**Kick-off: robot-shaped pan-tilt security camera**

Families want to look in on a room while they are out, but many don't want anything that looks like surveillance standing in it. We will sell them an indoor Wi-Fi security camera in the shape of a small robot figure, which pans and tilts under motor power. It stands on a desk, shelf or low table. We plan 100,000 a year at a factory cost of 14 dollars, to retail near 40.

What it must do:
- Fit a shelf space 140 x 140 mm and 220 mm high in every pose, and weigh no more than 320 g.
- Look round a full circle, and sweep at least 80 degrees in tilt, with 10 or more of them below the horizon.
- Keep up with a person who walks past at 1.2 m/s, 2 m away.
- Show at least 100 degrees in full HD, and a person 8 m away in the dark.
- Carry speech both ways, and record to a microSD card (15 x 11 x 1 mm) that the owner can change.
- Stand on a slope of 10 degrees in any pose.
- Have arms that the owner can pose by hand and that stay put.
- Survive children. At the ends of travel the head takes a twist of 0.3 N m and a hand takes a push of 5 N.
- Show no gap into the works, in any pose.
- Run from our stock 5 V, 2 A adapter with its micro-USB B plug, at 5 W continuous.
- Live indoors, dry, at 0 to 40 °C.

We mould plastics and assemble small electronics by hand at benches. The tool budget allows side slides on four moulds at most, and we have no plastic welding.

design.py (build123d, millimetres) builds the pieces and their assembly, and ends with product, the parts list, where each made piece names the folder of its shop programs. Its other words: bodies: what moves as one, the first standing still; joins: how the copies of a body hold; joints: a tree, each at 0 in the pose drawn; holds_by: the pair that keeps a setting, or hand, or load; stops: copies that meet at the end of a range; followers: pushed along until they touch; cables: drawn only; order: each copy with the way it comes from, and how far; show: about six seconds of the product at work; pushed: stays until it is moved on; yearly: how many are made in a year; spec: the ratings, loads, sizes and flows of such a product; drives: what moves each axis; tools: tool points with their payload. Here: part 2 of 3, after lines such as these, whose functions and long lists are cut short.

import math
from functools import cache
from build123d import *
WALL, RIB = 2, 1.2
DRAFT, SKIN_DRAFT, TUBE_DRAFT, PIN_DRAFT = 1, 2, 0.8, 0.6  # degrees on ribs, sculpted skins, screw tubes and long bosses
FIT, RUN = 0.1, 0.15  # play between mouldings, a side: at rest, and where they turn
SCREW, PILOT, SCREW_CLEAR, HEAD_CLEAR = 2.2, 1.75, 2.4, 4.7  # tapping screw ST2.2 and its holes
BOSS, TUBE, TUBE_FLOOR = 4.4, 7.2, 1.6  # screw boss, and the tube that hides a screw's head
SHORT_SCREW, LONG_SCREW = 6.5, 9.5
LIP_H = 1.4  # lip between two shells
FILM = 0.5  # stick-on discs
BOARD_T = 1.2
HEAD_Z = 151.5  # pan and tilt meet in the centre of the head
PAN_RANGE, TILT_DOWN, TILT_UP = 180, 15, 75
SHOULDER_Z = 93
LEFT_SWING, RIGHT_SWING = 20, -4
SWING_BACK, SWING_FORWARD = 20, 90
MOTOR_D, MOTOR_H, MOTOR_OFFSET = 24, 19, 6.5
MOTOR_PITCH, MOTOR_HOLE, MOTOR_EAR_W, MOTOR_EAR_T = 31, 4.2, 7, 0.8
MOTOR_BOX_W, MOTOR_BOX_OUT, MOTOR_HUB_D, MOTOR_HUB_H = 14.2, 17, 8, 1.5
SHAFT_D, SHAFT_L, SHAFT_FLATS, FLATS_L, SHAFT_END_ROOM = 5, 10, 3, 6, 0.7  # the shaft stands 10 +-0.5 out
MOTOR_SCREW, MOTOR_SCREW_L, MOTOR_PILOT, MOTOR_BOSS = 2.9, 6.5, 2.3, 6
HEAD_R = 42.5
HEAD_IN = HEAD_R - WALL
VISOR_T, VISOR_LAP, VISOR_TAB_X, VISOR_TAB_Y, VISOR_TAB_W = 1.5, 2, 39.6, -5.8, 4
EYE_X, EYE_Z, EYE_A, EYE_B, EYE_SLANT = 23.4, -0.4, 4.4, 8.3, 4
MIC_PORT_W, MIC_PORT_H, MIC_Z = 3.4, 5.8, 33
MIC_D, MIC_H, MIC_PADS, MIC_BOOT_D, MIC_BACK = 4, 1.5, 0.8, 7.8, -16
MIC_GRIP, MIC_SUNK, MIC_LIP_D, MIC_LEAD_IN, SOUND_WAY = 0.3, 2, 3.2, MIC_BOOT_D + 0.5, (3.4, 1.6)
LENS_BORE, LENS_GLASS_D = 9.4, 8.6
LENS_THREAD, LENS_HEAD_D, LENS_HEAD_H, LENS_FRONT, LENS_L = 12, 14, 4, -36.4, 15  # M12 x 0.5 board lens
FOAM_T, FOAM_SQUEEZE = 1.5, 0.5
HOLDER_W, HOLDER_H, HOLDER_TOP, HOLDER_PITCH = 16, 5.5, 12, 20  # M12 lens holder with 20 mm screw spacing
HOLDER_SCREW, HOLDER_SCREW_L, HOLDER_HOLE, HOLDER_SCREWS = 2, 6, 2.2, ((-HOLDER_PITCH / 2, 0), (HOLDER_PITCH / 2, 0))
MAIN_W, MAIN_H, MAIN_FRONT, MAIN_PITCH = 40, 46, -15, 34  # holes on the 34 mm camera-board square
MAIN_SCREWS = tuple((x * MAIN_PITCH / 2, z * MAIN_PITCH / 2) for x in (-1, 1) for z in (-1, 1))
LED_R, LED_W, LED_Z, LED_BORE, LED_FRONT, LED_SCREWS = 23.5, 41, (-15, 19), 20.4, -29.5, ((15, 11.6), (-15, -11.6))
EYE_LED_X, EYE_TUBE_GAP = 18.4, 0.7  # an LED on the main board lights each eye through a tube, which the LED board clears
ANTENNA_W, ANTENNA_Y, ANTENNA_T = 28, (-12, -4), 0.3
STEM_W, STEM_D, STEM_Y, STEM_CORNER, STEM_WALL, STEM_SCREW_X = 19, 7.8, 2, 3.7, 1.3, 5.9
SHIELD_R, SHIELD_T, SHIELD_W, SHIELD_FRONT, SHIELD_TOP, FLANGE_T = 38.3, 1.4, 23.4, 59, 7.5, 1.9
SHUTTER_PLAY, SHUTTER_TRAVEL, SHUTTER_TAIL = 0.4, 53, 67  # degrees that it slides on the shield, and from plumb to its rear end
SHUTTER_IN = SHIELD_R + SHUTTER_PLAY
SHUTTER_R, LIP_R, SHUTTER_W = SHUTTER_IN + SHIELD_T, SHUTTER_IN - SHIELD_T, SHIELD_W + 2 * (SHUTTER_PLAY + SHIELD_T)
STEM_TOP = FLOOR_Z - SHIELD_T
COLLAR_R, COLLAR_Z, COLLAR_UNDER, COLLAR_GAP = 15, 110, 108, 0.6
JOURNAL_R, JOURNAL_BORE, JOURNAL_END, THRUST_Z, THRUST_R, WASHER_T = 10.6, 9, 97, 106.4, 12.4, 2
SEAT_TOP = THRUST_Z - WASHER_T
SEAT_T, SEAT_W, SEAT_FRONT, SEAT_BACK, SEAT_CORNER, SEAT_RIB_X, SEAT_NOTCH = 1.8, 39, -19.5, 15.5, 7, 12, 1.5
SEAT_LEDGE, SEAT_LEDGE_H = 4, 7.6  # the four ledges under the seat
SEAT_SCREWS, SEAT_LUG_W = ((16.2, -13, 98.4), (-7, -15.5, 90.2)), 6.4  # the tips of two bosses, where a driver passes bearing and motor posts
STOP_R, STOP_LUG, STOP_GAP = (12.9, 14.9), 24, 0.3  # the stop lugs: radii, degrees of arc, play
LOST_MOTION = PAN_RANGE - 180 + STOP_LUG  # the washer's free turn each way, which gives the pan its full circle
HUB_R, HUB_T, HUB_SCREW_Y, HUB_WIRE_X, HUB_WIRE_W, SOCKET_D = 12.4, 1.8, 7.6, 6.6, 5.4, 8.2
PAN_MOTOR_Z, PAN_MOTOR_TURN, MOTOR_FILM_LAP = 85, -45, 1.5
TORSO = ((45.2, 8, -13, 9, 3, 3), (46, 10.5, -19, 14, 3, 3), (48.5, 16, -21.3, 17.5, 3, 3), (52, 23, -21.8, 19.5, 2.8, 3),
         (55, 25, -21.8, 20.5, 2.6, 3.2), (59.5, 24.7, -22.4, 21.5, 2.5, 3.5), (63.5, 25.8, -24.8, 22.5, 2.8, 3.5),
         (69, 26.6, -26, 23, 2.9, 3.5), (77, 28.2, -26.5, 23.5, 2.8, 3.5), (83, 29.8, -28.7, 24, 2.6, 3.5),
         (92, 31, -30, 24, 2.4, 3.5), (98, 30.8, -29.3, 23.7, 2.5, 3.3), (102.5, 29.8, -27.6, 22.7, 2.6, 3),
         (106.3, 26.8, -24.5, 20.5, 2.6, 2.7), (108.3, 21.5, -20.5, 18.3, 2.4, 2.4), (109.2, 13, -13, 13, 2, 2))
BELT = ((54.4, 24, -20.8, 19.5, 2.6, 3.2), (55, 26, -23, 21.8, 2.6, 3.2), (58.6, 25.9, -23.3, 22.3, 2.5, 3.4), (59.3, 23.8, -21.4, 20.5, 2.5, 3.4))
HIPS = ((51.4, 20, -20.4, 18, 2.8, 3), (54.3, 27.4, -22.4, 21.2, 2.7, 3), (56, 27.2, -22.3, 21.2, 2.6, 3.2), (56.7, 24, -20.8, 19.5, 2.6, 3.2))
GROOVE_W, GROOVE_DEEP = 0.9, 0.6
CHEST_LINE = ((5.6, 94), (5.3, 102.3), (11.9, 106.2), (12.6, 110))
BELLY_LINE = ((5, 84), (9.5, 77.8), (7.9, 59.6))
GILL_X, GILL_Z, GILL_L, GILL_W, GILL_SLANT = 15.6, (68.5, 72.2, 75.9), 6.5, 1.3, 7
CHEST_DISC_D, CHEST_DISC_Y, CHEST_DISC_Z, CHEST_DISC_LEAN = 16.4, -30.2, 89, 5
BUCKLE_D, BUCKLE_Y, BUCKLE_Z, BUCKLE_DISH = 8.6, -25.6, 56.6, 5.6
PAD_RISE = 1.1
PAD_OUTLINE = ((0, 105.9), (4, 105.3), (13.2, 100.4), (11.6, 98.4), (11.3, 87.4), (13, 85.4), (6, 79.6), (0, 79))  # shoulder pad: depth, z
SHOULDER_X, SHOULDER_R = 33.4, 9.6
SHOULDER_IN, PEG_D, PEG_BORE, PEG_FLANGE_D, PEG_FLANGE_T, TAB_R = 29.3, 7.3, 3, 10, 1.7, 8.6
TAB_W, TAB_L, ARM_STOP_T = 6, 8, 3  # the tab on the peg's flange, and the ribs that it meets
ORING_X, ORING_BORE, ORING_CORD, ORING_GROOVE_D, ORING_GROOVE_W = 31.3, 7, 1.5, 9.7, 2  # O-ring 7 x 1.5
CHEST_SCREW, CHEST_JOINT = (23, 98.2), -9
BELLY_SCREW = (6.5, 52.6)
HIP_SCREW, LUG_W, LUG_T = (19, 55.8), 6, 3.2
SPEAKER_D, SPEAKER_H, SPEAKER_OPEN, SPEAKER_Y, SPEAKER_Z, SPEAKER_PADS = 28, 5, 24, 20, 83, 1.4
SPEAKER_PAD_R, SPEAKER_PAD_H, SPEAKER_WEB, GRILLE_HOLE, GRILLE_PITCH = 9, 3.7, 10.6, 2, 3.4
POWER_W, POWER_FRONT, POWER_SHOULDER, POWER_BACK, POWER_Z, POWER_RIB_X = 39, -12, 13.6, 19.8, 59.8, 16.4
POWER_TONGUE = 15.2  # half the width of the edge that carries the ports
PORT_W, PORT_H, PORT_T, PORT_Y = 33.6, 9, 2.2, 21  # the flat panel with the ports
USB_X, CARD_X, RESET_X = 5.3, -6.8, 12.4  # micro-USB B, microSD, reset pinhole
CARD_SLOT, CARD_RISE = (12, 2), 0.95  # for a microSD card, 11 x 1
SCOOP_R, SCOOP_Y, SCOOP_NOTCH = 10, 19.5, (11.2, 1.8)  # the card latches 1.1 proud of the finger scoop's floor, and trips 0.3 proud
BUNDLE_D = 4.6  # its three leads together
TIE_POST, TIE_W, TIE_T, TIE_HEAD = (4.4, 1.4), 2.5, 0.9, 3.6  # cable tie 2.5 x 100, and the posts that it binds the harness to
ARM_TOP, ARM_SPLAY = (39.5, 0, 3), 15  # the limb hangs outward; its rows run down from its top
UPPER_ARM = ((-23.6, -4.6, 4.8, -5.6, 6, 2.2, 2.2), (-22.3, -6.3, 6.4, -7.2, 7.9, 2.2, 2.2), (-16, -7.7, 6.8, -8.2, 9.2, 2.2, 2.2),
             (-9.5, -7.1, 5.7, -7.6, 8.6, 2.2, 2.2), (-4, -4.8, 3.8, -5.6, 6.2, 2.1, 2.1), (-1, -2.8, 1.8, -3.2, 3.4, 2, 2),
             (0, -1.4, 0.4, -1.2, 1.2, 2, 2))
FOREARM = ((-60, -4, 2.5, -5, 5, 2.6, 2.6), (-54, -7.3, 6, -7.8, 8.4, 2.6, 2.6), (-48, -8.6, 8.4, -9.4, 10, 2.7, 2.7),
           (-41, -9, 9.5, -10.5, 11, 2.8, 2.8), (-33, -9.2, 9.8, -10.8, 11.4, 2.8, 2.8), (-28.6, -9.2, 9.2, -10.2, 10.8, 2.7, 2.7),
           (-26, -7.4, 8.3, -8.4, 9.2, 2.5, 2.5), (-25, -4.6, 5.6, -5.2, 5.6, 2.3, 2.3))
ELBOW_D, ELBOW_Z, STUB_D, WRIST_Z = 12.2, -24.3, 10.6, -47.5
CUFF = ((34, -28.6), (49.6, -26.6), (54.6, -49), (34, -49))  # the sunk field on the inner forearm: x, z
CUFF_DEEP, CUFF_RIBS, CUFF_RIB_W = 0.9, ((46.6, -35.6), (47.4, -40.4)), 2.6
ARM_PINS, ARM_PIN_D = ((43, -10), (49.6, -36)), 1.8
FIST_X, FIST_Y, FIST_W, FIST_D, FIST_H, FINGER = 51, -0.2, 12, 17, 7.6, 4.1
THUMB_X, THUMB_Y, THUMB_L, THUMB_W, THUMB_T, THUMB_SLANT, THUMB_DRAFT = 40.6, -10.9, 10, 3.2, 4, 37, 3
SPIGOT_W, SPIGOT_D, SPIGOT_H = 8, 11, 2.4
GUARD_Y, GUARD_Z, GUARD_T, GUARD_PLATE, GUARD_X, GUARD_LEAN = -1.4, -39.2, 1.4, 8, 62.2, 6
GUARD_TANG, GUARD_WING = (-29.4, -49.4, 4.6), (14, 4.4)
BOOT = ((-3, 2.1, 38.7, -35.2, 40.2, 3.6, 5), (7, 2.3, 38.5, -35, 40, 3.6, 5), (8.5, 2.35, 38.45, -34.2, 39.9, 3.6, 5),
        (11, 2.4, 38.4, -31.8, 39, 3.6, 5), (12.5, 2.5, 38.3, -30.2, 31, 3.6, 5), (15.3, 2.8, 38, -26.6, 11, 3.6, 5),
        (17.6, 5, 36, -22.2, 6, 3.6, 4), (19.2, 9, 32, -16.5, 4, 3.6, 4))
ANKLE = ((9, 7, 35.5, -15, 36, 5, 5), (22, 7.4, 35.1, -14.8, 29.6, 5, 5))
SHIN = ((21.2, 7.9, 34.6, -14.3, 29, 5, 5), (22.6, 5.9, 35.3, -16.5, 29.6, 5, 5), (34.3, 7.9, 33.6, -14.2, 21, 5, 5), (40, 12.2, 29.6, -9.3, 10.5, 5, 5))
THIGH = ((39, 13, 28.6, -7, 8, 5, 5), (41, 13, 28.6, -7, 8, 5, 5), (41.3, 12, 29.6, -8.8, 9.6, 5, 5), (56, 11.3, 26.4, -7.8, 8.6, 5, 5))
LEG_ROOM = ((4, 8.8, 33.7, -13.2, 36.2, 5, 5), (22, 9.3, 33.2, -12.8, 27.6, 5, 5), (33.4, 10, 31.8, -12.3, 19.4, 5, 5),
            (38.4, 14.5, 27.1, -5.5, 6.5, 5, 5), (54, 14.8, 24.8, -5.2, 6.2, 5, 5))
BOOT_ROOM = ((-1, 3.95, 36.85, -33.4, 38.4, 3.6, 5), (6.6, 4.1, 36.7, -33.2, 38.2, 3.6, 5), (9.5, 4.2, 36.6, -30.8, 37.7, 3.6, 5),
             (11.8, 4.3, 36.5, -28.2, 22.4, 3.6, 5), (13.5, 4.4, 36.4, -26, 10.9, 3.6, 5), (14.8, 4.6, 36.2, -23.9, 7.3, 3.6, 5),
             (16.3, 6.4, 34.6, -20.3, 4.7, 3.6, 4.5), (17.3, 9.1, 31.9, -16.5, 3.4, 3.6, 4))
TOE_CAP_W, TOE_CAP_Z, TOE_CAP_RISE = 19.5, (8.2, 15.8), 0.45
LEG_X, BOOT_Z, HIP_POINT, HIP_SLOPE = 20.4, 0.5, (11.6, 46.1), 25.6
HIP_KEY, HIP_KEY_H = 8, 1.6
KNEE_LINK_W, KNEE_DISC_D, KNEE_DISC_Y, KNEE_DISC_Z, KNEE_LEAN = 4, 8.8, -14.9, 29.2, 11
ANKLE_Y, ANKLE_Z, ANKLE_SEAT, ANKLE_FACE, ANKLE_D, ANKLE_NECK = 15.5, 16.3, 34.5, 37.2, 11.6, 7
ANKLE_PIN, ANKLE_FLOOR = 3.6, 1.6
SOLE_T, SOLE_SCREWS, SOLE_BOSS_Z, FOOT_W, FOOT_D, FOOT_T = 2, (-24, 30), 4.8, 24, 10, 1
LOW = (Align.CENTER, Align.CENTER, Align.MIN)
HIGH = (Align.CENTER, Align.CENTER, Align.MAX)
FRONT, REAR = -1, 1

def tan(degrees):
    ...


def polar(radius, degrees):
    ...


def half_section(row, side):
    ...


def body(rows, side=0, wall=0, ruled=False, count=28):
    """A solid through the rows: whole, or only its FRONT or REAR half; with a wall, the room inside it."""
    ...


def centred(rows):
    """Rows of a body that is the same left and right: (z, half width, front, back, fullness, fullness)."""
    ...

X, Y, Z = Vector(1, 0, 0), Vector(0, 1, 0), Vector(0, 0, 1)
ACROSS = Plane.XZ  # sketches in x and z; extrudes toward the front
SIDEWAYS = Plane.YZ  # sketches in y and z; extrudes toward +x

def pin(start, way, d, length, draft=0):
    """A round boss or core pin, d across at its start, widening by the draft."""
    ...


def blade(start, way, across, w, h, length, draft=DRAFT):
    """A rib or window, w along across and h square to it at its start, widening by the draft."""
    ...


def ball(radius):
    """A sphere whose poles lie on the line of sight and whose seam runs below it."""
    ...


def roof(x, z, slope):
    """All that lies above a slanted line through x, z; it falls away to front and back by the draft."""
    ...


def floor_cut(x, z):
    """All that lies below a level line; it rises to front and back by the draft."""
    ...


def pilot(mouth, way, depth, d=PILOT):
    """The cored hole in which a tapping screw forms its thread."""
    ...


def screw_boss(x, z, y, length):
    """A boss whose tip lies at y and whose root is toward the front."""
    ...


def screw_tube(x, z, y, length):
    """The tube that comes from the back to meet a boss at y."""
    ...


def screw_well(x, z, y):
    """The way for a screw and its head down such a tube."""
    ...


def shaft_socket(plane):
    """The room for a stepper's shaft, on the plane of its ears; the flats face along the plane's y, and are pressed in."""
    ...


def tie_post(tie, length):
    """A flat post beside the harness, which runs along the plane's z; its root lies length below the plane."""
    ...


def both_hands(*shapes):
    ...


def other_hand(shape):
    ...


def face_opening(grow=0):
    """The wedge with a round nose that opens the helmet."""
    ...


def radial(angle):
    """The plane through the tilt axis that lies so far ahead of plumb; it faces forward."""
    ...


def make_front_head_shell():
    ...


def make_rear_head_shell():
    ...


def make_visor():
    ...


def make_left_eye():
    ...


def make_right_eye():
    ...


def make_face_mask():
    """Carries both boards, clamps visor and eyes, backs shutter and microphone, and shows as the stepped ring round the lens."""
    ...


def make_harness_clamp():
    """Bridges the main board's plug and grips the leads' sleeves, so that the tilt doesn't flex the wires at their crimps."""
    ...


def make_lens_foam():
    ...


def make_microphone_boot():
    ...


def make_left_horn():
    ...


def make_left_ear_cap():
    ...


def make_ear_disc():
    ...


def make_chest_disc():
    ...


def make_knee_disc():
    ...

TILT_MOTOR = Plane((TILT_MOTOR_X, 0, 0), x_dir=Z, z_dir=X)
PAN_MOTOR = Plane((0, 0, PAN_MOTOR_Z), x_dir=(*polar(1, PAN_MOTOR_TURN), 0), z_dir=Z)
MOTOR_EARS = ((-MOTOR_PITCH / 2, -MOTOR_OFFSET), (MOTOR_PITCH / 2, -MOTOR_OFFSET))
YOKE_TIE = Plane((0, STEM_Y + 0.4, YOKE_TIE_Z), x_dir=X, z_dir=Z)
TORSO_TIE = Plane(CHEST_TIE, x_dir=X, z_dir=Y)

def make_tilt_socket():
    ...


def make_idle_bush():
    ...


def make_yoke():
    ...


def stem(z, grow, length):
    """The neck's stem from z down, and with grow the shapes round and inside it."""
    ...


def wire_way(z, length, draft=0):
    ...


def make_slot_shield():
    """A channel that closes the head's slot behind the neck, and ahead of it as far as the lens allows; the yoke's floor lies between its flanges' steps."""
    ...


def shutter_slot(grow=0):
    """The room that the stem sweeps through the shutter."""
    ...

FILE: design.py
def make_slot_shutter():
    """Slides between shield and shell, and closes the slot ahead of the shield when the head looks up.
    The stem ends its travel on the shield; in the head, the visor's edge and two lugs of the rear shell take it along."""
    with BuildPart() as shutter:
        add(ball(SHUTTER_R) - ball(LIP_R))
        add(blade((0, 0, -SHUTTER_R - 1), Z, X, SHUTTER_W - 0.2, 100, 30, PIN_DRAFT), mode=Mode.INTERSECT)
        add(blade((0, 0, -SHUTTER_R), Z, X, SHUTTER_W - 2 * SHIELD_T - 0.2, 100, 32, PIN_DRAFT) & ball(SHUTTER_IN), mode=Mode.SUBTRACT)  # leaves two lips, astride the shield
        add([Rot(TILT_DOWN, 0, 0) * face_opening(VISOR_LAP + FIT / 2), shutter_slot()], mode=Mode.SUBTRACT)
        split(bisect_by=radial(-SHUTTER_TAIL))
    return shutter.part


# ---------------------------------------------------------------- pan joint but for the collar
def stop_lug(angle, z0, z1, inner=STOP_R[0]):
    """A piece of a ring, with its middle at that angle."""
    with BuildPart() as lug:
        with BuildSketch(Plane.XY.offset(z0)):
            Circle(STOP_R[1])
            Circle(inner, mode=Mode.SUBTRACT)
            Polygon((0, 0), polar(2 * STOP_R[1], angle - STOP_LUG / 2), polar(2 * STOP_R[1], angle + STOP_LUG / 2), align=None, mode=Mode.INTERSECT)
        extrude(amount=z1 - z0)
    return lug.part


def make_neck():
    top, cup, taper = HEAD_Z + STEM_TOP, HEAD_R + COLLAR_GAP, (THRUST_Z - JOURNAL_END) * tan(PIN_DRAFT)
    with BuildPart() as neck:
        with BuildSketch(Plane.XZ):
            with BuildLine():
                rim = RadiusArc((0, HEAD_Z - cup), (COLLAR_R - 0.9, HEAD_Z - math.sqrt(cup**2 - (COLLAR_R - 0.9) ** 2)), -cup)
                RadiusArc(rim @ 1, (COLLAR_R, COLLAR_Z), 0.9)
                Polyline((COLLAR_R, COLLAR_Z), (COLLAR_R - 0.05, COLLAR_UNDER), (THRUST_R + 0.2, COLLAR_UNDER), (THRUST_R, THRUST_Z), (JOURNAL_R, THRUST_Z),
                         (JOURNAL_R - taper, JOURNAL_END + 0.4), (JOURNAL_R - taper - 0.4, JOURNAL_END), (JOURNAL_BORE, JOURNAL_END),
                         (JOURNAL_BORE - taper, THRUST_Z), (0, THRUST_Z), rim @ 0)
            make_face()
        revolve(axis=Axis.Z)
        add(stem(top, 0, top - THRUST_Z - 1))
        chamfer(neck.edges().group_by(Axis.Z)[-1], 0.3)
        add(stem(top - TUBE_FLOOR, -STEM_WALL, top - JOURNAL_END), mode=Mode.SUBTRACT)
        add(wire_way(top - 3, 4), mode=Mode.SUBTRACT)
        for hand in (-1, 1):
            add(pin((hand * STEM_SCREW_X, STEM_Y, top), -Z, SCREW_CLEAR, 3), mode=Mode.SUBTRACT)
            add(pin((0, hand * HUB_SCREW_Y, JOURNAL_END), Z, BOSS, THRUST_Z - JOURNAL_END, PIN_DRAFT))
            add(pilot((0, hand * HUB_SCREW_Y, JOURNAL_END), Z, 8), mode=Mode.SUBTRACT)
        add(stop_lug(-90, THRUST_Z, COLLAR_UNDER, THRUST_R - 1))
    return neck.part


def make_thrust_washer():
    """Carries the head. The neck's lug takes the washer's lug along, until that meets one of the seat's."""
    with BuildPart() as washer:
        with BuildSketch():
            Circle(THRUST_R)
            Circle(JOURNAL_R + RUN, mode=Mode.SUBTRACT)
        extrude(amount=WASHER_T)
        add(stop_lug(90, 0, WASHER_T, THRUST_R - 1))
        add(stop_lug(90, WASHER_T, COLLAR_UNDER - STOP_GAP - SEAT_TOP))
    return washer.part


def make_neck_seat():
    under, end = SEAT_TOP - SEAT_T, JOURNAL_END + 0.3
    with BuildPart() as seat:
        with BuildSketch(Plane.XY.offset(under)):
            with Locations((0, (SEAT_FRONT + SEAT_BACK) / 2)):
                RectangleRounded(SEAT_W, SEAT_BACK - SEAT_FRONT, SEAT_CORNER)
            for y in (SEAT_FRONT, SEAT_BACK):
                with Locations((-SEAT_RIB_X, y), (SEAT_RIB_X, y)):
                    Trapezoid(RIB + 1, 2 * SEAT_NOTCH, 82, rotation=0 if y < 0 else 180, mode=Mode.SUBTRACT)  # wedges on the torso's ribs
        extrude(amount=SEAT_T)
        add(pin((0, 0, end), Z, 2 * (JOURNAL_R + SEAT_T), under - end, DRAFT))
        add(pin((0, 0, THRUST_Z), -Z, 2 * (JOURNAL_R + RUN), 12, -PIN_DRAFT), mode=Mode.SUBTRACT)
        add(pin((0, 0, SEAT_TOP - 0.4), Z, 2 * JOURNAL_R, 0.4, 45), mode=Mode.SUBTRACT)  # lead-in
        add([stop_lug(90 + hand * (STOP_LUG + LOST_MOTION), SEAT_TOP, THRUST_Z - STOP_GAP) for hand in (-1, 1)])
        for ear in MOTOR_EARS:
            foot = PAN_MOTOR.from_local_coords((*ear, FILM))
            add(pin(foot, Z, MOTOR_BOSS, under - foot.Z, PIN_DRAFT))
            add([pilot(foot, Z, 9, MOTOR_PILOT), pin(foot + 8 * Z, Z, 2.8, 14, PIN_DRAFT)], mode=Mode.SUBTRACT)
        for x, y, z in SEAT_SCREWS:  # forked lugs, screwed to the front torso
            tip = z - SEAT_LUG_W / 2 + 0.6
            add(blade((x, y + WALL / 2, tip), Z, X, SEAT_LUG_W, WALL - 0.06, under - tip, PIN_DRAFT))
            add([pin((x, y - 1, z), Y, SCREW_CLEAR, WALL + 2), blade((x, y + WALL / 2, z), -Z, X, SCREW_CLEAR, WALL + 2, 4)], mode=Mode.SUBTRACT)
    return seat.part


def make_motor_film():
    """Lies between the pan motor and its posts, and keeps the harness off the steel of can and ears."""
    with BuildPart() as film:
        with BuildSketch() as outline:
            Circle(MOTOR_D / 2 + MOTOR_FILM_LAP)
            SlotCenterToCenter(MOTOR_PITCH, MOTOR_EAR_W + MOTOR_FILM_LAP)
            fillet([v for v in outline.vertices() if abs(v.Y) > 1 and abs(v.X) < MOTOR_PITCH / 2 - 1], 2)
            with Locations(*[(x, 0) for x, _ in MOTOR_EARS]):
                Circle(MOTOR_SCREW / 2 + RUN, mode=Mode.SUBTRACT)
            with Locations((0, MOTOR_OFFSET)):
                Circle(MOTOR_HUB_D / 2 + RUN, mode=Mode.SUBTRACT)
        extrude(amount=FILM)
    return film.part


def hub_gate(grow=0):
    """The harness's way through the hub: open to the side, and rounded where the leads bend out of it."""
    under, half = JOURNAL_END - HUB_T, HUB_WIRE_W / 2 + grow
    with BuildPart() as gate:
        with BuildSketch(SIDEWAYS.offset(HUB_WIRE_X - BUNDLE_D / 2 - grow)):
            with BuildLine():
                lip = RadiusArc((half + RIB, under), (half, under + RIB), RIB + FIT)
                Polyline(lip @ 1, (half - FIT, JOURNAL_END + RIB), (0, JOURNAL_END + RIB), (0, under), lip @ 0)
            make_face()
            mirror(about=Plane.YZ)
        extrude(amount=HUB_R)
    return gate.part


def make_pan_hub():
    """Couples the motor to the neck, and keeps the neck from lifting out of its seat."""
    under, mouth = JOURNAL_END - HUB_T, PAN_MOTOR_Z + MOTOR_HUB_H + 0.4
    with BuildPart() as hub:
        add(pin((0, 0, under), Z, 2 * HUB_R, HUB_T))
        with BuildSketch(Plane.XY.offset(JOURNAL_END)):  # pilot in the journal, keyed between its bosses
            Circle(JOURNAL_BORE - FIT)
            Rectangle(2 * HUB_R, 2 * HUB_SCREW_Y - BOSS - 2 * FIT, mode=Mode.INTERSECT)
        extrude(amount=RIB, taper=8)
        add(pin((0, 0, mouth), Z, SOCKET_D - 0.3, under - mouth, DRAFT))
        add(shaft_socket(Plane.XY.offset(PAN_MOTOR_Z)), mode=Mode.SUBTRACT)
        with BuildSketch(Plane.XY.offset(under)):
            with Locations((0, -HUB_SCREW_Y), (0, HUB_SCREW_Y)):
                Circle(SCREW_CLEAR / 2)
        extrude(amount=4, mode=Mode.SUBTRACT)
        add(hub_gate(), mode=Mode.SUBTRACT)
    return hub.part


# ---------------------------------------------------------------- torso
@cache
def torso(side, wall=0):
    """Half of the trunk, or of the room inside it; its floor rises from the parting by the draft."""
    return body(centred(TORSO), side, wall, count=34) - floor_cut(0, TORSO[0][0] + max(wall, 0) + 0.2)


def rim_outline(side, wall):
    return torso(side, wall).faces().filter_by(Axis.Y).sort_by(SortBy.AREA)[-1]

def torso_openings(side):
    """Neck, shoulders and hips are notches in the rim, so that the limbs are trapped when the halves close."""
    x, z = HIP_SCREW
    hip = blade((x, side * (HIP_KEY / 2 + FIT), z - 8), -side * Y, X, HIP_KEY + FIT, 12, HIP_KEY, SKIN_DRAFT) - roof(HIP_POINT[0], HIP_POINT[1] + 3.4, HIP_SLOPE)
    with BuildPart() as shoulder:
        with BuildSketch(Plane.XY):
            bore, groove, half = PEG_D / 2 + RUN, ORING_GROOVE_D / 2, ORING_GROOVE_W / 2
            Polygon((SHOULDER_IN - 4, 0), (SHOULDER_X + 1, 0), (SHOULDER_X + 1, bore), (ORING_X + half + 0.05, bore), (ORING_X + half - 0.05, groove),
                    (ORING_X - half + 0.05, groove), (ORING_X - half - 0.05, bore), (SHOULDER_IN + 0.05, bore), (SHOULDER_IN - 0.2, TAB_R + 0.5),
                    (SHOULDER_IN - 4, TAB_R + 0.5), align=None)
        revolve(axis=Axis.X)
    return [pin((0, 0, THRUST_Z - 1), Z, 2 * COLLAR_R + 1, 6), *both_hands(hip, Pos(0, 0, SHOULDER_Z) * shoulder.part)]


def slotted_rib(x, tip, root, z0, z1, slot_z, slot_h, play, side):
    """A rib from the wall to tip, with a slot back to root that takes the edge of a plate, and a lead-in."""
    rib = blade((x, tip, (z0 + z1) / 2), side * Y, X, RIB, z1 - z0, 18, PIN_DRAFT)
    middle, high = slot_z + slot_h / 2, slot_h + play
    return rib - [blade((x, root, middle), -side * Y, X, 4, high, 12, PIN_DRAFT), blade((x, tip + side * 0.9, middle), -side * Y, X, 4, high, 1, 30)]


def torso_half(side):
    """What front and back share: skin, belt, shoulder pads, lip and slots."""
    with BuildPart() as pad:
        with BuildSketch(SIDEWAYS.offset(24)):
            Polygon(*[(y, z) for y, z in PAD_OUTLINE[::-1]], *[(-y, z) for y, z in PAD_OUTLINE[1:-1]], align=None)
        extrude(amount=12)
        add(torso(side, -PAD_RISE), mode=Mode.INTERSECT)
    with BuildPart() as ring:
        with BuildSketch(Plane.XY):
            corners = [(SHOULDER_IN - 1, 0), (SHOULDER_X, 0), (SHOULDER_X, STUB_D / 2 + 0.4), (SHOULDER_X - 0.3, SHOULDER_R - 1.2), (SHOULDER_X - 1.2, SHOULDER_R), (SHOULDER_IN - 1, SHOULDER_R + 0.4)]
            Polygon(*corners, align=None)
        revolve(axis=Axis.X)
        split(bisect_by=ACROSS, keep=Keep.TOP if side == FRONT else Keep.BOTTOM)
    with BuildPart() as half:
        add(torso(side))
        for band in (BELT, HIPS):
            add(body(centred(band), side, ruled=True))
        add(both_hands(pad.part))
        add(both_hands(Pos(0, 0, SHOULDER_Z) * ring.part))
        add(torso(side, WALL), mode=Mode.SUBTRACT)
        if side == FRONT:
            lip = rim_outline(side, WALL / 2 + FIT / 2) - rim_outline(side, WALL) - pin((-40, 0, SHOULDER_Z), X, 2 * SHOULDER_R, 80)
            extrude(lip.faces(), amount=LIP_H, dir=Y)
        else:
            extrude(rim_outline(side, WALL / 2 - FIT / 2), amount=LIP_H + 0.2, dir=Y, mode=Mode.SUBTRACT)
        neck, *limbs = torso_openings(side)
        add([neck, *limbs], mode=Mode.SUBTRACT)
        seat_edge = SEAT_FRONT + SEAT_NOTCH - FIT if side == FRONT else SEAT_BACK - SEAT_NOTCH + FIT
        board_edge, board_play = (POWER_FRONT - FIT, -0.04) if side == FRONT else (POWER_SHOULDER + FIT, FIT)  # the board wedges in the front slots
        under = SEAT_TOP - SEAT_T
        ribs = [slotted_rib(SEAT_RIB_X, seat_edge - side * SEAT_LEDGE, seat_edge, under - SEAT_LEDGE_H, 110, under, SEAT_T, FIT / 2, side) - neck,
                slotted_rib(POWER_RIB_X, board_edge - side * 2.8, board_edge, POWER_Z - 1.6, POWER_Z + BOARD_T + 1.6, POWER_Z, BOARD_T, board_play, side)]
        add(both_hands(*[rib & torso(side, WALL / 2) for rib in ribs], arm_stop(side) & torso(side, WALL / 4)))
    return half.part


def arm_stop(side):
    """The rib that the tab on the left arm's peg meets, face to face, at one end of its swing."""
    x, edge = SHOULDER_IN - 0.8, TAB_W / 2 + 0.03
    if side == FRONT:
        return blade((x, -PEG_FLANGE_D / 2 + 0.4, SHOULDER_Z + edge + ARM_STOP_T / 2), -Y, X, 2.4, ARM_STOP_T, 14, PIN_DRAFT)
    tab_side = Plane(Vector(x, edge, ARM_STOP_T / 2 - TAB_L).rotate(Axis.X, SWING_BACK) + Z * SHOULDER_Z, z_dir=Y.rotate(Axis.X, SWING_BACK))
    return blade(tab_side.origin - Y, Y, X, 2.4, ARM_STOP_T, 14, PIN_DRAFT).split(tab_side)


CHEST_DISC = Plane((0, CHEST_DISC_Y, CHEST_DISC_Z), x_dir=X, z_dir=(0, *polar(-1, CHEST_DISC_LEAN)))


def make_front_torso():
    with BuildPart() as lines:
        with BuildSketch(ACROSS.offset(8)):
            for line in (CHEST_LINE, BELLY_LINE):
                with BuildLine():
                    offset(Polyline(*line, mode=Mode.PRIVATE), GROOVE_W / 2, kind=Kind.INTERSECTION)
                make_face()
            mirror(about=Plane.YZ)
            with BuildLine():  # the seam over the buckle
                offset(CenterArc((0, BUCKLE_Z), BUCKLE_D / 2 + GROOVE_W - 0.2, 35, 110, mode=Mode.PRIVATE), GROOVE_W / 2 + FIT)
            make_face()
            with Locations(*[(GILL_X, z) for z in GILL_Z]):
                SlotOverall(GILL_L, GILL_W, rotation=GILL_SLANT)
        extrude(amount=25, taper=-PIN_DRAFT)
        add(torso(FRONT, GROOVE_DEEP), mode=Mode.SUBTRACT)
    with BuildPart() as shell:
        add(torso_half(FRONT))
        add(lines.solids(), mode=Mode.SUBTRACT)
        mount = pin((0, CHEST_DISC_Y - 2, CHEST_DISC_Z), Y, CHEST_DISC_D + 1.4, 7, 3).split(CHEST_DISC.offset(FILM - 0.1), Keep.BOTTOM)
        buckle = pin((0, BUCKLE_Y, BUCKLE_Z), Y, BUCKLE_D, 6, 6)
        buckle = buckle.fillet(0.9, buckle.edges().sort_by(Axis.Y)[:1]) - Pos(0, BUCKLE_Y - 4.3, BUCKLE_Z) * ball(math.hypot(4.3, BUCKLE_DISH / 2))
        add([mount - torso(FRONT, WALL / 2), buckle - torso(FRONT, WALL / 2)])
        add([pin(CHEST_DISC.origin, CHEST_DISC.z_dir, CHEST_DISC_D + FIT, 2, 6), pin((0, BUCKLE_Y + 2.6, BUCKLE_Z), Y, 5, 5, 6)], mode=Mode.SUBTRACT)
        under_boss = blade((HIP_SCREW[0], -HIP_KEY / 2 - 0.6, HIP_SCREW[1] - BOSS + 0.6), -Y, X, RIB, BOSS, 16, PIN_DRAFT)
        add(both_hands(under_boss & torso(FRONT, WALL / 2)))  # ties each hip boss to the floor
        for (x, z), joint, deep in ((CHEST_SCREW, CHEST_JOINT, 9), (BELLY_SCREW, CHEST_JOINT, 9), (HIP_SCREW, -LUG_T / 2, 11)):
            add(both_hands(screw_boss(x, z, joint, 22) & torso(FRONT, WALL / 2)))
            add(both_hands(pilot((x, joint, z), -Y, deep)), mode=Mode.SUBTRACT)
        for x, y, z in SEAT_SCREWS:
            add(screw_boss(x, z, y, 16) & torso(FRONT, WALL / 2))
            add(pilot((x, y, z), -Y, 9), mode=Mode.SUBTRACT)
        add(tie_post(TORSO_TIE, 16) & torso(FRONT, WALL / 2))
    return shell.part


DECK = POWER_Z + BOARD_T
PORT_Z = DECK + 2
SCOOP_X = CARD_X - 0.25  # midway between the card socket's feet


def port_panel(grow=0):
    """What is cut from the back to leave the flat panel."""
    return blade((0, PORT_Y - grow, PORT_Z), Y, X, PORT_W - 1 + 2 * grow, PORT_H - 1 + 2 * grow, 6, 6)


def port_pocket(grow=0):
    """The room behind the panel for the board's edge and its sockets."""
    return blade((0, POWER_BACK + FIT + grow, PORT_Z), -Y, X, 2 * (POWER_TONGUE + RUN + grow), 2 * (PORT_Z - POWER_Z + RUN + grow), 4, 3)


def finger_scoop(grow=0):
    return Pos(SCOOP_X, SCOOP_Y + SCOOP_R, DECK + CARD_RISE) * Rot(0, 0, 90) * ball(SCOOP_R + grow)


def make_rear_torso():
    with BuildPart() as shell:
        add(torso_half(REAR))
        seat = pin((0, SPEAKER_Y - 2, SPEAKER_Z), Y, SPEAKER_D + 2 * RIB + 0.4, 8, DRAFT)
        seat += blade((0, PORT_Y - PORT_T, PORT_Z + PORT_H / 2 + 0.5), Y, X, SPEAKER_WEB, RIB, 6)  # joins it to the panel's frame
        seat -= [pin((0, SPEAKER_Y, SPEAKER_Z), -Y, SPEAKER_D + 2 * FIT, 3, SKIN_DRAFT), pin((0, SPEAKER_Y, SPEAKER_Z), Y, SPEAKER_OPEN + 1, 8, -DRAFT)]
        add([seat & torso(REAR, WALL / 2), blade((0, PORT_Y, PORT_Z), -Y, X, PORT_W, PORT_H, PORT_T, 0)])
        add(finger_scoop(1) & torso(REAR, 0.75 * WALL))
        add([port_panel(), port_pocket() - finger_scoop(1)], mode=Mode.SUBTRACT)
        add(finger_scoop(), mode=Mode.SUBTRACT)
        with BuildSketch(ACROSS.offset(-POWER_BACK + 2)):
            with Locations((USB_X, DECK + 1.3)):
                RectangleRounded(8.6, 3.6, 0.8)  # micro-USB B
            with Locations((CARD_X, DECK + CARD_RISE)):
                RectangleRounded(*CARD_SLOT, 0.3)  # microSD
            with Locations((RESET_X, DECK + 0.8)):
                Circle(0.9)  # a pin pushed through here works the side-push reset switch
            with Locations((0, SPEAKER_Z)):
                for count, step in ((1, 0), (6, 1), (12, 2), (18, 3)):
                    with PolarLocations(step * GRILLE_PITCH, count):
                        Circle(GRILLE_HOLE / 2)
        extrude(amount=-10, mode=Mode.SUBTRACT)
        for x, z in (CHEST_SCREW, BELLY_SCREW):
            reach = torso(REAR, WALL / 2) + blade((x, 2, z), -Y, X, TUBE + 1, TUBE + 1, 12, 0)  # the tubes reach into the front half
            add(both_hands(screw_tube(x, z, CHEST_JOINT, 36) & reach))
            add(both_hands(*screw_well(x, z, CHEST_JOINT)), mode=Mode.SUBTRACT)
    return shell.part


# ---------------------------------------------------------------- arms
LIMB = Location(ARM_TOP, (0, -ARM_SPLAY, 0))


def forearm(side, wall=0):
    return LIMB * body(FOREARM, side, wall, count=18)


def guard_tab(play=0):
    """The guard's tab, which lies in a notch of the arm's front half."""
    return blade((GUARD_X - 1.4, GUARD_Y + play, GUARD_Z), -X, Y, -2 * GUARD_Y - FIT + 4 * play, 5 + 2 * play, 3.4 + 20 * play, 0)


def arm_openings(side):
    wrist = blade((FIST_X, FIST_Y, WRIST_Z - 1), Z, X, SPIGOT_W + FIT, SPIGOT_D + FIT, 4.6, 0)
    return [wrist, pin((SHOULDER_IN - 3, 0, 0), X, PEG_BORE, 12), *([guard_tab(FIT / 2)] if side == FRONT else [])]


def arm_half(side):
    keep = Keep.TOP if side == FRONT else Keep.BOTTOM
    flange = SHOULDER_IN - FIT - PEG_FLANGE_T
    with BuildPart() as joints:  # stub, peg and elbow
        with BuildSketch(Plane.XY):
            start, rim = SHOULDER_X + 0.2, STUB_D / 2
            with BuildLine():
                Polyline((ARM_TOP[0] - 2.6, rim), (start + 0.1, rim), (start, PEG_D / 2), (flange + PEG_FLANGE_T, PEG_D / 2), (flange + PEG_FLANGE_T - 0.1, PEG_FLANGE_D / 2),
                         (flange + 0.5, PEG_FLANGE_D / 2), (flange + 0.12, PEG_FLANGE_D / 2 - 0.4), (flange, PEG_D / 4), (flange, 0), (ARM_TOP[0] - 2.6 + rim, 0))
                RadiusArc((ARM_TOP[0] - 2.6 + rim, 0), (ARM_TOP[0] - 2.6, rim), -rim)
            make_face()
        revolve(axis=Axis.X)
        add(blade((flange + PEG_FLANGE_T / 2, 0, 2.5 - TAB_L), side * Y, X, PEG_FLANGE_T - 0.3, 5, TAB_W / 2, -DRAFT))
        add(LIMB * pin((0.2, 0, ELBOW_Z - 2.4), Z, ELBOW_D, 4.8))
        split(bisect_by=ACROSS, keep=keep)
    with BuildPart() as cuff:
        with BuildSketch(ACROSS) as field:
            Polygon(*CUFF[::-1], align=None)
            fillet(field.vertices().sort_by(Axis.Y)[-1], 4)
            with Locations(*[Location(rib, ARM_SPLAY - 5) * Pos(-8, 0) for rib in CUFF_RIBS]):
                SlotOverall(16, CUFF_RIB_W, mode=Mode.SUBTRACT)
        extrude(amount=14, dir=side * Y, taper=-DRAFT)
        add(forearm(side, CUFF_DEEP), mode=Mode.SUBTRACT)
    with BuildPart() as arm:
        add(forearm(side) - cuff.part - floor_cut(FIST_X, WRIST_Z))
        add(LIMB * body(UPPER_ARM, side, count=16))
        add(joints.solids())
        add([forearm(side, WALL) - floor_cut(FIST_X, WRIST_Z + WALL - 0.4), LIMB * body(UPPER_ARM, side, WALL - 0.2, count=16)], mode=Mode.SUBTRACT)
        add([LIMB * pin((0.2, 0, ELBOW_Z - 4.5), Z, ELBOW_D - 2 * WALL, 9), Pos(ARM_TOP[0] - 2.2, 0, -0.4) * ball(STUB_D / 2 - WALL), *arm_openings(side)], mode=Mode.SUBTRACT)
        for (x, z), skin in zip(ARM_PINS, (LIMB * body(UPPER_ARM, side, 1, count=16), forearm(side, 1.4))):  # pins in front, sockets behind
            add(pin((x, 0, z), side * Y, ARM_PIN_D + (0.5 if side == FRONT else 2), 12, DRAFT) & skin)
            if side == FRONT:
                add(pin((x, -1, z), Y, ARM_PIN_D, 3.6))
            else:
                add(pin((x, 0, z), Y, ARM_PIN_D + 0.14, 12, -DRAFT) & Pos(0, -0.5, 0) * skin, mode=Mode.SUBTRACT)
    return arm.part


def make_left_arm_front():
    return arm_half(FRONT)


def make_left_arm_back():
    return arm_half(REAR)


def make_right_arm_front():
    return other_hand(arm_half(FRONT))


def make_right_arm_back():
    return other_hand(arm_half(REAR))


THUMB = Location((THUMB_X, THUMB_Y, WRIST_Z), (0, -THUMB_SLANT, 0)) * Rot(2 * THUMB_DRAFT, 0, 0)


def make_left_fist():
    with BuildPart() as fist:
        with BuildSketch(Plane.XY.offset(WRIST_Z)):
            with Locations((FIST_X, FIST_Y)):
                RectangleRounded(FIST_W, FIST_D, 1.2)
        extrude(amount=-FIST_H, taper=SKIN_DRAFT)
        with BuildSketch(ACROSS):  # knuckles and curled fingertips
            low = WRIST_Z - FIST_H
            for hand in (-1, 1):
                edge = FIST_X + hand * FIST_W / 2
                Polygon(*[(edge - hand * 2.8, low), (edge, low), (edge, low + 2.4)][::hand], align=None)
        extrude(amount=FIST_D, both=True, mode=Mode.SUBTRACT)
        with BuildSketch(SIDEWAYS.offset(FIST_X)):
            with Locations(*[(FIST_Y + k * FINGER, low) for k in (-1, 0, 1)]):
                Trapezoid(1.4, 2.6, 80)
        extrude(amount=FIST_W, both=True, mode=Mode.SUBTRACT)
        with BuildSketch(Plane.XY.offset(WRIST_Z)):
            with Locations(*[(FIST_X - FIST_W / 2, FIST_Y + k * FINGER) for k in (-1, 0, 1)]):
                Rectangle(1.8, 1)
        extrude(amount=-FIST_H, taper=-DRAFT, mode=Mode.SUBTRACT)
        add(THUMB * blade((THUMB_L / 2, 0, 0), -Z, X, THUMB_L, THUMB_W, THUMB_T, -THUMB_DRAFT))
        add(blade((FIST_X - FIST_W / 2, THUMB_Y + 2.6, WRIST_Z), -Z, X, 4.2, 5, 2.8, -10))  # the ball of the thumb
        add(blade((FIST_X, FIST_Y, WRIST_Z), Z, X, SPIGOT_W, SPIGOT_D, SPIGOT_H, -DRAFT))
        add(blade((FIST_X, FIST_Y, low + 2.8), Z, X, SPIGOT_W - 2.4, SPIGOT_D - 2.4, 9), mode=Mode.SUBTRACT)
    return fist.part


def make_right_fist():
    return other_hand(make_left_fist())


GUARD_FACE = Plane((GUARD_X, GUARD_Y, GUARD_Z), x_dir=Y, z_dir=Vector(1, 0, tan(GUARD_LEAN)))


def make_left_wrist_guard():
    top, bottom, wide = GUARD_TANG
    with BuildPart() as guard:
        with BuildSketch(SIDEWAYS.offset(FIST_X + 3)):
            with Locations((GUARD_Y, 0)):
                Polygon((-wide / 2, bottom), (wide / 2, bottom), (wide / 2, GUARD_Z), (wide / 2 - 0.8, top), (0.8 - wide / 2, top), (-wide / 2, GUARD_Z), align=None)
            with Locations((GUARD_Y, GUARD_Z)):
                Rectangle(*GUARD_WING)
        extrude(amount=12)
        add(forearm(0, -GUARD_T), mode=Mode.INTERSECT)
        with BuildSketch(GUARD_FACE):
            RectangleRounded(GUARD_PLATE - 0.6, GUARD_PLATE - 0.6, 0.8)
        extrude(amount=-5, taper=-8)
        add(forearm(0, -0.04), mode=Mode.SUBTRACT)
        add(GUARD_FACE * Pos(0, 0, 9) * Rot(0, 180, 0) * ball(9.5), mode=Mode.SUBTRACT)  # the dished face
        add(guard_tab())
    return guard.part


def make_right_wrist_guard():
    return other_hand(make_left_wrist_guard())


# ---------------------------------------------------------------- legs
KNEE_DISC = Plane((LEG_X + 0.2, KNEE_DISC_Y, KNEE_DISC_Z), x_dir=X, z_dir=(0, *polar(-1, -KNEE_LEAN)))


def ankle_socket(length=6):
    return pin((ANKLE_SEAT, ANKLE_Y, ANKLE_Z), X, ANKLE_D + 0.6, length, SKIN_DRAFT)


def boot():
    skin = body(BOOT, count=44)
    with BuildPart() as toe_cap:
        with BuildSketch(ACROSS.offset(15)) as outline:
            with Locations((LEG_X, sum(TOE_CAP_Z) / 2)):
                Trapezoid(TOE_CAP_W, TOE_CAP_Z[1] - TOE_CAP_Z[0], 86)
            fillet(outline.vertices(), 1.6)
        extrude(amount=25)
        add(Pos(0, -TOE_CAP_RISE, 0) * skin, mode=Mode.INTERSECT)
    return skin + toe_cap.part


def make_left_leg():
    x, z = HIP_SCREW
    with BuildPart() as room:
        add(body(BOOT_ROOM, ruled=True))
        add(body(LEG_ROOM, ruled=True) - roof(HIP_POINT[0], HIP_POINT[1] - WALL, HIP_SLOPE))
        add(pin((ANKLE_SEAT - ANKLE_FLOOR, ANKLE_Y, ANKLE_Z), X, ANKLE_D + 4, 6, 10), mode=Mode.SUBTRACT)
        add([pin((LEG_X, y, SOLE_BOSS_Z), Z, BOSS, 25, PIN_DRAFT) for y in SOLE_SCREWS], mode=Mode.SUBTRACT)
    with BuildPart() as key:  # square key and lug for the hip
        for side in (FRONT, REAR):
            add(blade((x, 0, z - 7), side * Y, X, HIP_KEY, 8, HIP_KEY / 2, -SKIN_DRAFT))
        add(roof(HIP_POINT[0], HIP_POINT[1] + HIP_KEY_H, HIP_SLOPE), mode=Mode.SUBTRACT)
        with BuildSketch(ACROSS):
            with Locations((x, z - LUG_W / 2)):
                RectangleRounded(LUG_W, 2 * LUG_W, 1.6)
            with Locations((x, z)):
                Circle(SCREW_CLEAR / 2, mode=Mode.SUBTRACT)
        extrude(amount=LUG_T / 2, both=True)
    with BuildPart() as leg:
        add(body(THIGH, ruled=True) - roof(*HIP_POINT, HIP_SLOPE))
        add(key.part)
        for rows in (SHIN, ANKLE):
            add(body(rows, ruled=True))
        add(boot())
        add(blade((LEG_X, THIGH[2][3] + 0.2, THIGH[1][0] - 0.3), Y, X, KNEE_LINK_W, 3, 3, SKIN_DRAFT))
        split(bisect_by=Plane.XY.offset(BOOT_Z))
        add(room.part, mode=Mode.SUBTRACT)
        add([pilot((LEG_X, y, SOLE_BOSS_Z), Z, 9) for y in SOLE_SCREWS], mode=Mode.SUBTRACT)
        add([ankle_socket(), pin((ANKLE_SEAT - 3, ANKLE_Y, ANKLE_Z), X, ANKLE_PIN, 4), pin(KNEE_DISC.origin, KNEE_DISC.z_dir, KNEE_DISC_D + FIT, 2, KNEE_LEAN + 1)], mode=Mode.SUBTRACT)
    return leg.part


def make_right_leg():
    return other_hand(make_left_leg())


def make_ankle_cap():
    high = ANKLE_FACE - ANKLE_SEAT
    with BuildPart() as cap:
        with BuildSketch(Plane.XZ):
            Polygon((0, -2.6), (ANKLE_PIN / 2 - 0.3, -2.6), (ANKLE_PIN / 2 - 0.05, -2.2), (ANKLE_PIN / 2 - 0.03, 0), (ANKLE_NECK / 2, 0),
                    (ANKLE_D / 2, high - 0.9), (ANKLE_D / 2 - 0.1, high - 0.2), (ANKLE_D / 2 - 0.4, high), (0, high), align=None)
        revolve(axis=Axis.Z)
    return cap.part


def make_sole():
    _, x0, x1, front, back, *full = BOOT_ROOM[1]
    row = (BOOT_Z, x0 - LEG_X, x1 - LEG_X, front, back, *full)
    with BuildPart() as sole:
        extrude(Face(Wire([half_section(row, FRONT), half_section(row, REAR)])), amount=SOLE_T, dir=Z)
        for y in SOLE_SCREWS:
            add(pin((0, y, SOLE_BOSS_Z), -Z, TUBE, SOLE_BOSS_Z - BOOT_Z - SOLE_T, SKIN_DRAFT))
            add([pin((0, y, SOLE_BOSS_Z - TUBE_FLOOR), -Z, HEAD_CLEAR, 4, DRAFT), pin((0, y, 0), Z, SCREW_CLEAR, 6)], mode=Mode.SUBTRACT)
        with BuildSketch():
            with Locations(*[(0, y) for y in SOLE_SCREWS]):
                SlotOverall(FOOT_W + 0.4, FOOT_D + 0.4)
        extrude(amount=FOOT_T, mode=Mode.SUBTRACT)
    return sole.part


def make_foot_pad():
    with BuildPart() as pad:
        with BuildSketch():
            SlotOverall(FOOT_W, FOOT_D)
        extrude(amount=FOOT_T)
    return pad.part


# ---------------------------------------------------------------- boards, bare
def make_main_board():
    with BuildPart() as board:
        with BuildSketch():
            RectangleRounded(MAIN_W, MAIN_H, 3)
            with Locations(*MAIN_SCREWS):
                Circle(SCREW_CLEAR / 2, mode=Mode.SUBTRACT)
            with Locations(*HOLDER_SCREWS):
                Circle(HOLDER_HOLE / 2, mode=Mode.SUBTRACT)
        extrude(amount=BOARD_T)
    return board.part


def make_led_board():
    with BuildPart() as board:
        with BuildSketch():
            Circle(LED_R)
            with Locations((0, sum(LED_Z) / 2)):
                Rectangle(LED_W, LED_Z[1] - LED_Z[0], mode=Mode.INTERSECT)
            with Locations((-EYE_X, EYE_Z), (EYE_X, EYE_Z)):
                RectangleRounded(2 * (EYE_A + RIB + EYE_TUBE_GAP), 2 * (EYE_B + RIB + EYE_TUBE_GAP), 5, mode=Mode.SUBTRACT)
            Circle(LED_BORE / 2, mode=Mode.SUBTRACT)
            with Locations(*LED_SCREWS):
                Circle(SCREW_CLEAR / 2, mode=Mode.SUBTRACT)
        extrude(amount=BOARD_T)
    return board.part


def make_power_board():
    with BuildPart() as board:
        with BuildSketch() as outline:
            with Locations((0, POWER_FRONT)):
                RectangleRounded(POWER_W, POWER_SHOULDER - POWER_FRONT, 2, align=(Align.CENTER, Align.MIN))
                RectangleRounded(2 * POWER_TONGUE, POWER_BACK - POWER_FRONT, 0.6, align=(Align.CENTER, Align.MIN))
            fillet([v for v in outline.vertices() if abs(abs(v.X) - POWER_TONGUE) + abs(v.Y - POWER_SHOULDER) < 0.01], 0.5)
            with Locations((SCOOP_X, POWER_BACK)):
                RectangleRounded(SCOOP_NOTCH[0], 2 * SCOOP_NOTCH[1], 1, mode=Mode.SUBTRACT)
        extrude(amount=BOARD_T)
    return board.part


# ---------------------------------------------------------------- bought parts but for the lens
def make_stepper_case():
    with BuildPart() as case:
        with Locations((0, -MOTOR_OFFSET)):
            Cylinder(MOTOR_D / 2, MOTOR_H, align=HIGH)
        fillet(case.edges().group_by(Axis.Z)[0], 0.8)
        with BuildSketch():
            with Locations((0, -MOTOR_OFFSET)):
                SlotCenterToCenter(MOTOR_PITCH, MOTOR_EAR_W)
            with Locations(*MOTOR_EARS):
                Circle(MOTOR_HOLE / 2, mode=Mode.SUBTRACT)
        extrude(amount=-MOTOR_EAR_T)
        Cylinder(MOTOR_HUB_D / 2, MOTOR_HUB_H, align=LOW)
        Cylinder(SHAFT_D / 2 + 0.05, 12, mode=Mode.SUBTRACT)  # the shaft's bearing
    return case.part


def make_stepper_wire_cover():
    with BuildPart() as cover:
        with Locations((0, -MOTOR_OFFSET - MOTOR_BOX_OUT, -1)):
            Box(MOTOR_BOX_W, MOTOR_BOX_OUT, MOTOR_H - 3.7, align=(Align.CENTER, Align.MIN, Align.MAX))
        fillet(cover.edges().filter_by(Axis.Z), 1)
        with Locations((0, -MOTOR_OFFSET)):
            Cylinder(MOTOR_D / 2, MOTOR_H, align=HIGH, mode=Mode.SUBTRACT)
    return cover.part


def make_stepper_shaft():
    with BuildPart() as shaft:
        with Locations((0, 0, -5.5)):
            Cylinder(SHAFT_D / 2, SHAFT_L - FLATS_L + 5.5, align=LOW)
        with BuildSketch(Plane.XY.offset(SHAFT_L - FLATS_L)):
            Circle(SHAFT_D / 2)
            Rectangle(2 * SHAFT_D, SHAFT_FLATS, mode=Mode.INTERSECT)
        extrude(amount=FLATS_L)
    return shaft.part


def make_lens_holder():
    with BuildPart() as holder:
        with BuildSketch():
            RectangleRounded(HOLDER_W, HOLDER_W, 1.5)
            SlotCenterToCenter(HOLDER_PITCH, 4.4)
        extrude(amount=HOLDER_H)
        with Locations((0, HOLDER_W / 2 + 1.5, 1.8)):
            Box(10, 4, HOLDER_H - 1.8, align=LOW)  # the filter's solenoid
        Cylinder(LENS_HEAD_D / 2, HOLDER_TOP, align=LOW)
        Box(HOLDER_W - 3, HOLDER_W - 3, 3, align=LOW, mode=Mode.SUBTRACT)  # room for the sensor
        Cylinder(LENS_THREAD / 2, HOLDER_TOP, align=LOW, mode=Mode.SUBTRACT)
        with Locations(*HOLDER_SCREWS):
            Cylinder(HOLDER_SCREW / 2, HOLDER_H, align=LOW, mode=Mode.SUBTRACT)
    return holder.part

def make_lens_barrel():
    with BuildPart() as barrel:
        Cylinder(LENS_HEAD_D / 2, LENS_HEAD_H, align=HIGH)
        Cylinder(LENS_THREAD / 2, LENS_L, align=HIGH)
        Cylinder(LENS_GLASS_D / 2, 1, align=HIGH, mode=Mode.SUBTRACT)
    return barrel.part


def make_lens_glass():  # the front element only
    with BuildPart() as glass:
        with BuildSketch(Plane.XZ):
            with BuildLine():
                side = Polyline((0, 2.7), (0, -1), (LENS_GLASS_D / 2, -1), (LENS_GLASS_D / 2, 1.4))
                TangentArc(side @ 0, side @ 1, tangent=(1, 0))
            make_face()
        revolve(axis=Axis.Z)
    return glass.part


def make_microphone():
    with BuildPart() as capsule:
        Cylinder(MIC_D / 2, MIC_H, align=LOW)
        fillet(capsule.edges().group_by(Axis.Z)[-1], 0.2)
        with Locations((-MIC_PADS, 0), (MIC_PADS, 0)):
            Cylinder(0.5, 0.2, align=HIGH)  # solder pads
    return capsule.part


def make_antenna():  # a flat film, drawn as it lies in the crown
    with BuildPart() as film:
        add(ball(HEAD_IN) - ball(HEAD_IN - ANTENNA_T))
        with Locations((0, sum(ANTENNA_Y) / 2, HEAD_IN)):
            Box(ANTENNA_W, ANTENNA_Y[1] - ANTENNA_Y[0], 20, mode=Mode.INTERSECT)
    return film.part


def make_speaker_basket():
    rim, floor = SPEAKER_OPEN / 2 - 0.8, 11
    with BuildPart() as basket:
        with BuildSketch(Plane.XZ):
            Polygon((0, -SPEAKER_H), (6.75, -SPEAKER_H), (6.75, -3.1), (floor + 0.4, -3.1), (rim + 0.5, -1.1), (SPEAKER_D / 2, -1.1), (SPEAKER_D / 2, 0),
                    (SPEAKER_OPEN / 2, 0), (SPEAKER_OPEN / 2, -0.6), (rim, -0.6), (floor, -2.6), (0, -2.6), align=None)
        revolve(axis=Axis.Z)
        with Locations(*[(x, -SPEAKER_PAD_R, -SPEAKER_PAD_H) for x in (-SPEAKER_PADS, SPEAKER_PADS)]):
            Cylinder(0.8, 0.6, align=LOW)  # solder pads
    return basket.part


def make_speaker_cone():
    rim = SPEAKER_OPEN / 2 - 0.02
    line = [(0, -0.9), (2.6, -1.2), (4.8, -2), (rim - 2.6, -0.6), (rim, -0.6)]
    with BuildPart() as cone:
        with BuildSketch(Plane.XZ):
            Polygon(*line, *[(r, z + 0.25) for r, z in reversed(line)], align=None)
        revolve(axis=Axis.Z)
    return cone.part


def make_cable_tie():  # drawn tight round the harness and its post, and cut off
    r, post = BUNDLE_D / 2 - 0.05, BUNDLE_D / 2 + FIT + TIE_POST[1] + 0.02
    with BuildPart() as tie:
        with BuildSketch():
            for grow, mode in ((TIE_T, Mode.ADD), (0, Mode.SUBTRACT)):
                Circle(r + grow, mode=mode)
                Rectangle(2 * (r + grow), post + grow, align=(Align.CENTER, Align.MIN), mode=mode)
        extrude(amount=TIE_W / 2, both=True)
        with Locations((0, -r - TIE_T / 2)):
            Box(TIE_HEAD, TIE_HEAD, TIE_HEAD, align=(Align.CENTER, Align.MAX, Align.CENTER))
    return tie.part


def make_o_ring():
    with BuildPart() as ring:
        Torus((ORING_BORE + ORING_CORD) / 2, ORING_CORD / 2)
    return ring.part


def pan_head_screw(d, length, head, high, tip):
    with BuildPart() as screw:
        with BuildSketch(Plane.XZ):
            Polygon((0, -length), (tip, -length), (d / 2, d / 2 - tip - length if tip > d / 4 else 0.8 * d - length), (d / 2, 0), (head / 2, 0),
                    (head / 2, 0.55 * high), (head / 3, high), (0, high), align=None)
        revolve(axis=Axis.Z)
        with Locations((0, 0, high)):  # cross recess
            for turn in (0, 90):
                Box(head / 2, d / 5, high, rotation=(0, 0, turn), mode=Mode.SUBTRACT)
    return screw.part


def make_short_screw():
    return pan_head_screw(SCREW, SHORT_SCREW, 4.2, 1.8, 0.2)


def make_long_screw():
    return pan_head_screw(SCREW, LONG_SCREW, 4.2, 1.8, 0.2)


def make_motor_screw():
    return pan_head_screw(MOTOR_SCREW, MOTOR_SCREW_L, 5.5, 2.4, 0.3)


def make_holder_screw():
    return pan_head_screw(HOLDER_SCREW, HOLDER_SCREW_L, 4, 1.6, 0.8)


# ---------------------------------------------------------------- places
HEAD = Pos(0, 0, HEAD_Z)
LEFT_ARM = Location((0, 0, SHOULDER_Z), (-LEFT_SWING, 0, 0))
RIGHT_ARM = Location((0, 0, SHOULDER_Z), (-RIGHT_SWING, 0, 0))
MAIN_BACK = MAIN_FRONT + BOARD_T


def facing(x, y, z, way):
    """The place of a screw or disc whose +z points that way."""
    return Plane((x, y, z), x_dir=Y if abs(way.X) > 0.5 else X, z_dir=way).location


def mirrored(plane):
    (x, y, z), way = plane.origin, plane.z_dir
    return facing(-x, y, z, way)


if __name__ == "__main__":
    short_screw, long_screw, motor_screw, holder_screw = make_short_screw(), make_long_screw(), make_motor_screw(), make_holder_screw()
    case, cover, shaft, o_ring = make_stepper_case(), make_stepper_wire_cover(), make_stepper_shaft(), make_o_ring()
    sole, foot_pad, ankle_cap, knee_disc, ear_disc = make_sole(), make_foot_pad(), make_ankle_cap(), make_knee_disc(), make_ear_disc()
    left_leg, left_fist, left_guard, left_horn, left_cap = make_left_leg(), make_left_fist(), make_left_wrist_guard(), make_left_horn(), make_left_ear_cap()
    arm_front, arm_back, cable_tie = make_left_arm_front(), make_left_arm_back(), make_cable_tie()
    tilt_motor, pan_motor, speaker = HEAD * TILT_MOTOR.location, PAN_MOTOR.location, facing(0, SPEAKER_Y, SPEAKER_Z, Y) * Rot(0, 0, 180)
    HANDS = (1, -1)
    assembly = Compound(children=[
        Location() * make_front_torso(),  # Front torso-1
        Location() * make_rear_torso(),  # Rear torso-1
        CHEST_DISC.location * make_chest_disc(),  # Chest disc-1
        Pos(0, 0, POWER_Z) * make_power_board(),  # Power board-1
        speaker * make_speaker_basket(),  # Speaker basket-1
        speaker * make_speaker_cone(),  # Speaker cone-1
        Location() * left_leg,  # Left leg-1
        Location() * other_hand(left_leg),  # Right leg-1
        *[Pos(hand * LEG_X, 0, 0) * sole for hand in HANDS],  # Sole
        *[Pos(hand * LEG_X, y, 0) * foot_pad for hand in HANDS for y in SOLE_SCREWS],  # Foot pad
        *[facing(hand * ANKLE_SEAT, ANKLE_Y, ANKLE_Z, hand * X) * ankle_cap for hand in HANDS],  # Ankle cap
        *[place * knee_disc for place in (KNEE_DISC.location, mirrored(KNEE_DISC))],  # Knee disc
        LEFT_ARM * arm_front,  # Left arm front-1
        LEFT_ARM * arm_back,  # Left arm back-1
        LEFT_ARM * left_fist,  # Left fist-1
        LEFT_ARM * left_guard,  # Left wrist guard-1
        RIGHT_ARM * other_hand(arm_front),  # Right arm front-1
        RIGHT_ARM * other_hand(arm_back),  # Right arm back-1
        RIGHT_ARM * other_hand(left_fist),  # Right fist-1
        RIGHT_ARM * other_hand(left_guard),  # Right wrist guard-1
        *[facing(hand * ORING_X, 0, SHOULDER_Z, X) * o_ring for hand in HANDS],  # Shoulder O-ring
        Location() * make_neck_seat(),  # Neck seat-1
        Pos(0, 0, SEAT_TOP) * make_thrust_washer(),  # Thrust washer-1
        Location() * make_neck(),  # Neck-1
        Location() * make_pan_hub(),  # Pan hub-1
        pan_motor * Pos(0, -MOTOR_OFFSET, 0) * make_motor_film(),  # Motor film-1
        *[place * cable_tie for place in (TORSO_TIE.location, HEAD * YOKE_TIE.location)],  # Cable tie
        *[place * case for place in (pan_motor, tilt_motor)],  # Stepper case
        *[place * cover for place in (pan_motor, tilt_motor)],  # Stepper wire cover
        *[place * shaft for place in (Pos(0, 0, PAN_MOTOR_Z), tilt_motor)],  # Stepper shaft
        HEAD * make_yoke(),  # Yoke-1
        HEAD * make_slot_shield(),  # Slot shield-1
        HEAD * make_slot_shutter(),  # Slot shutter-1
        HEAD * make_tilt_socket(),  # Tilt socket-1
        HEAD * Rot(0, 0, 180) * make_idle_bush(),  # Idle bush-1
        HEAD * make_front_head_shell(),  # Front head shell-1
        HEAD * make_rear_head_shell(),  # Rear head shell-1
        HEAD * make_visor(),  # Visor-1
        HEAD * make_left_eye(),  # Left eye-1
        HEAD * make_right_eye(),  # Right eye-1
        HEAD * make_face_mask(),  # Face mask-1
        HEAD * facing(0, LED_FRONT + BOARD_T, 0, -Y) * make_led_board(),  # LED board-1
        HEAD * facing(0, MAIN_BACK, 0, -Y) * make_main_board(),  # Main board-1
        HEAD * make_harness_clamp(),  # Harness clamp-1
        HEAD * facing(0, MAIN_FRONT, 0, -Y) * make_lens_holder(),  # Lens holder-1
        HEAD * facing(0, LENS_FRONT, 0, -Y) * make_lens_barrel(),  # Lens barrel-1
        HEAD * facing(0, LENS_FRONT, 0, -Y) * make_lens_glass(),  # Lens glass-1
        HEAD * facing(0, LENS_FRONT + FOAM_SQUEEZE / 2, 0, -Y) * make_lens_foam(),  # Lens foam-1
        HEAD * make_microphone_boot(),  # Microphone boot-1
        HEAD * facing(0, MIC_BACK - MIC_SUNK, MIC_Z, -Y) * make_microphone(),  # Microphone-1
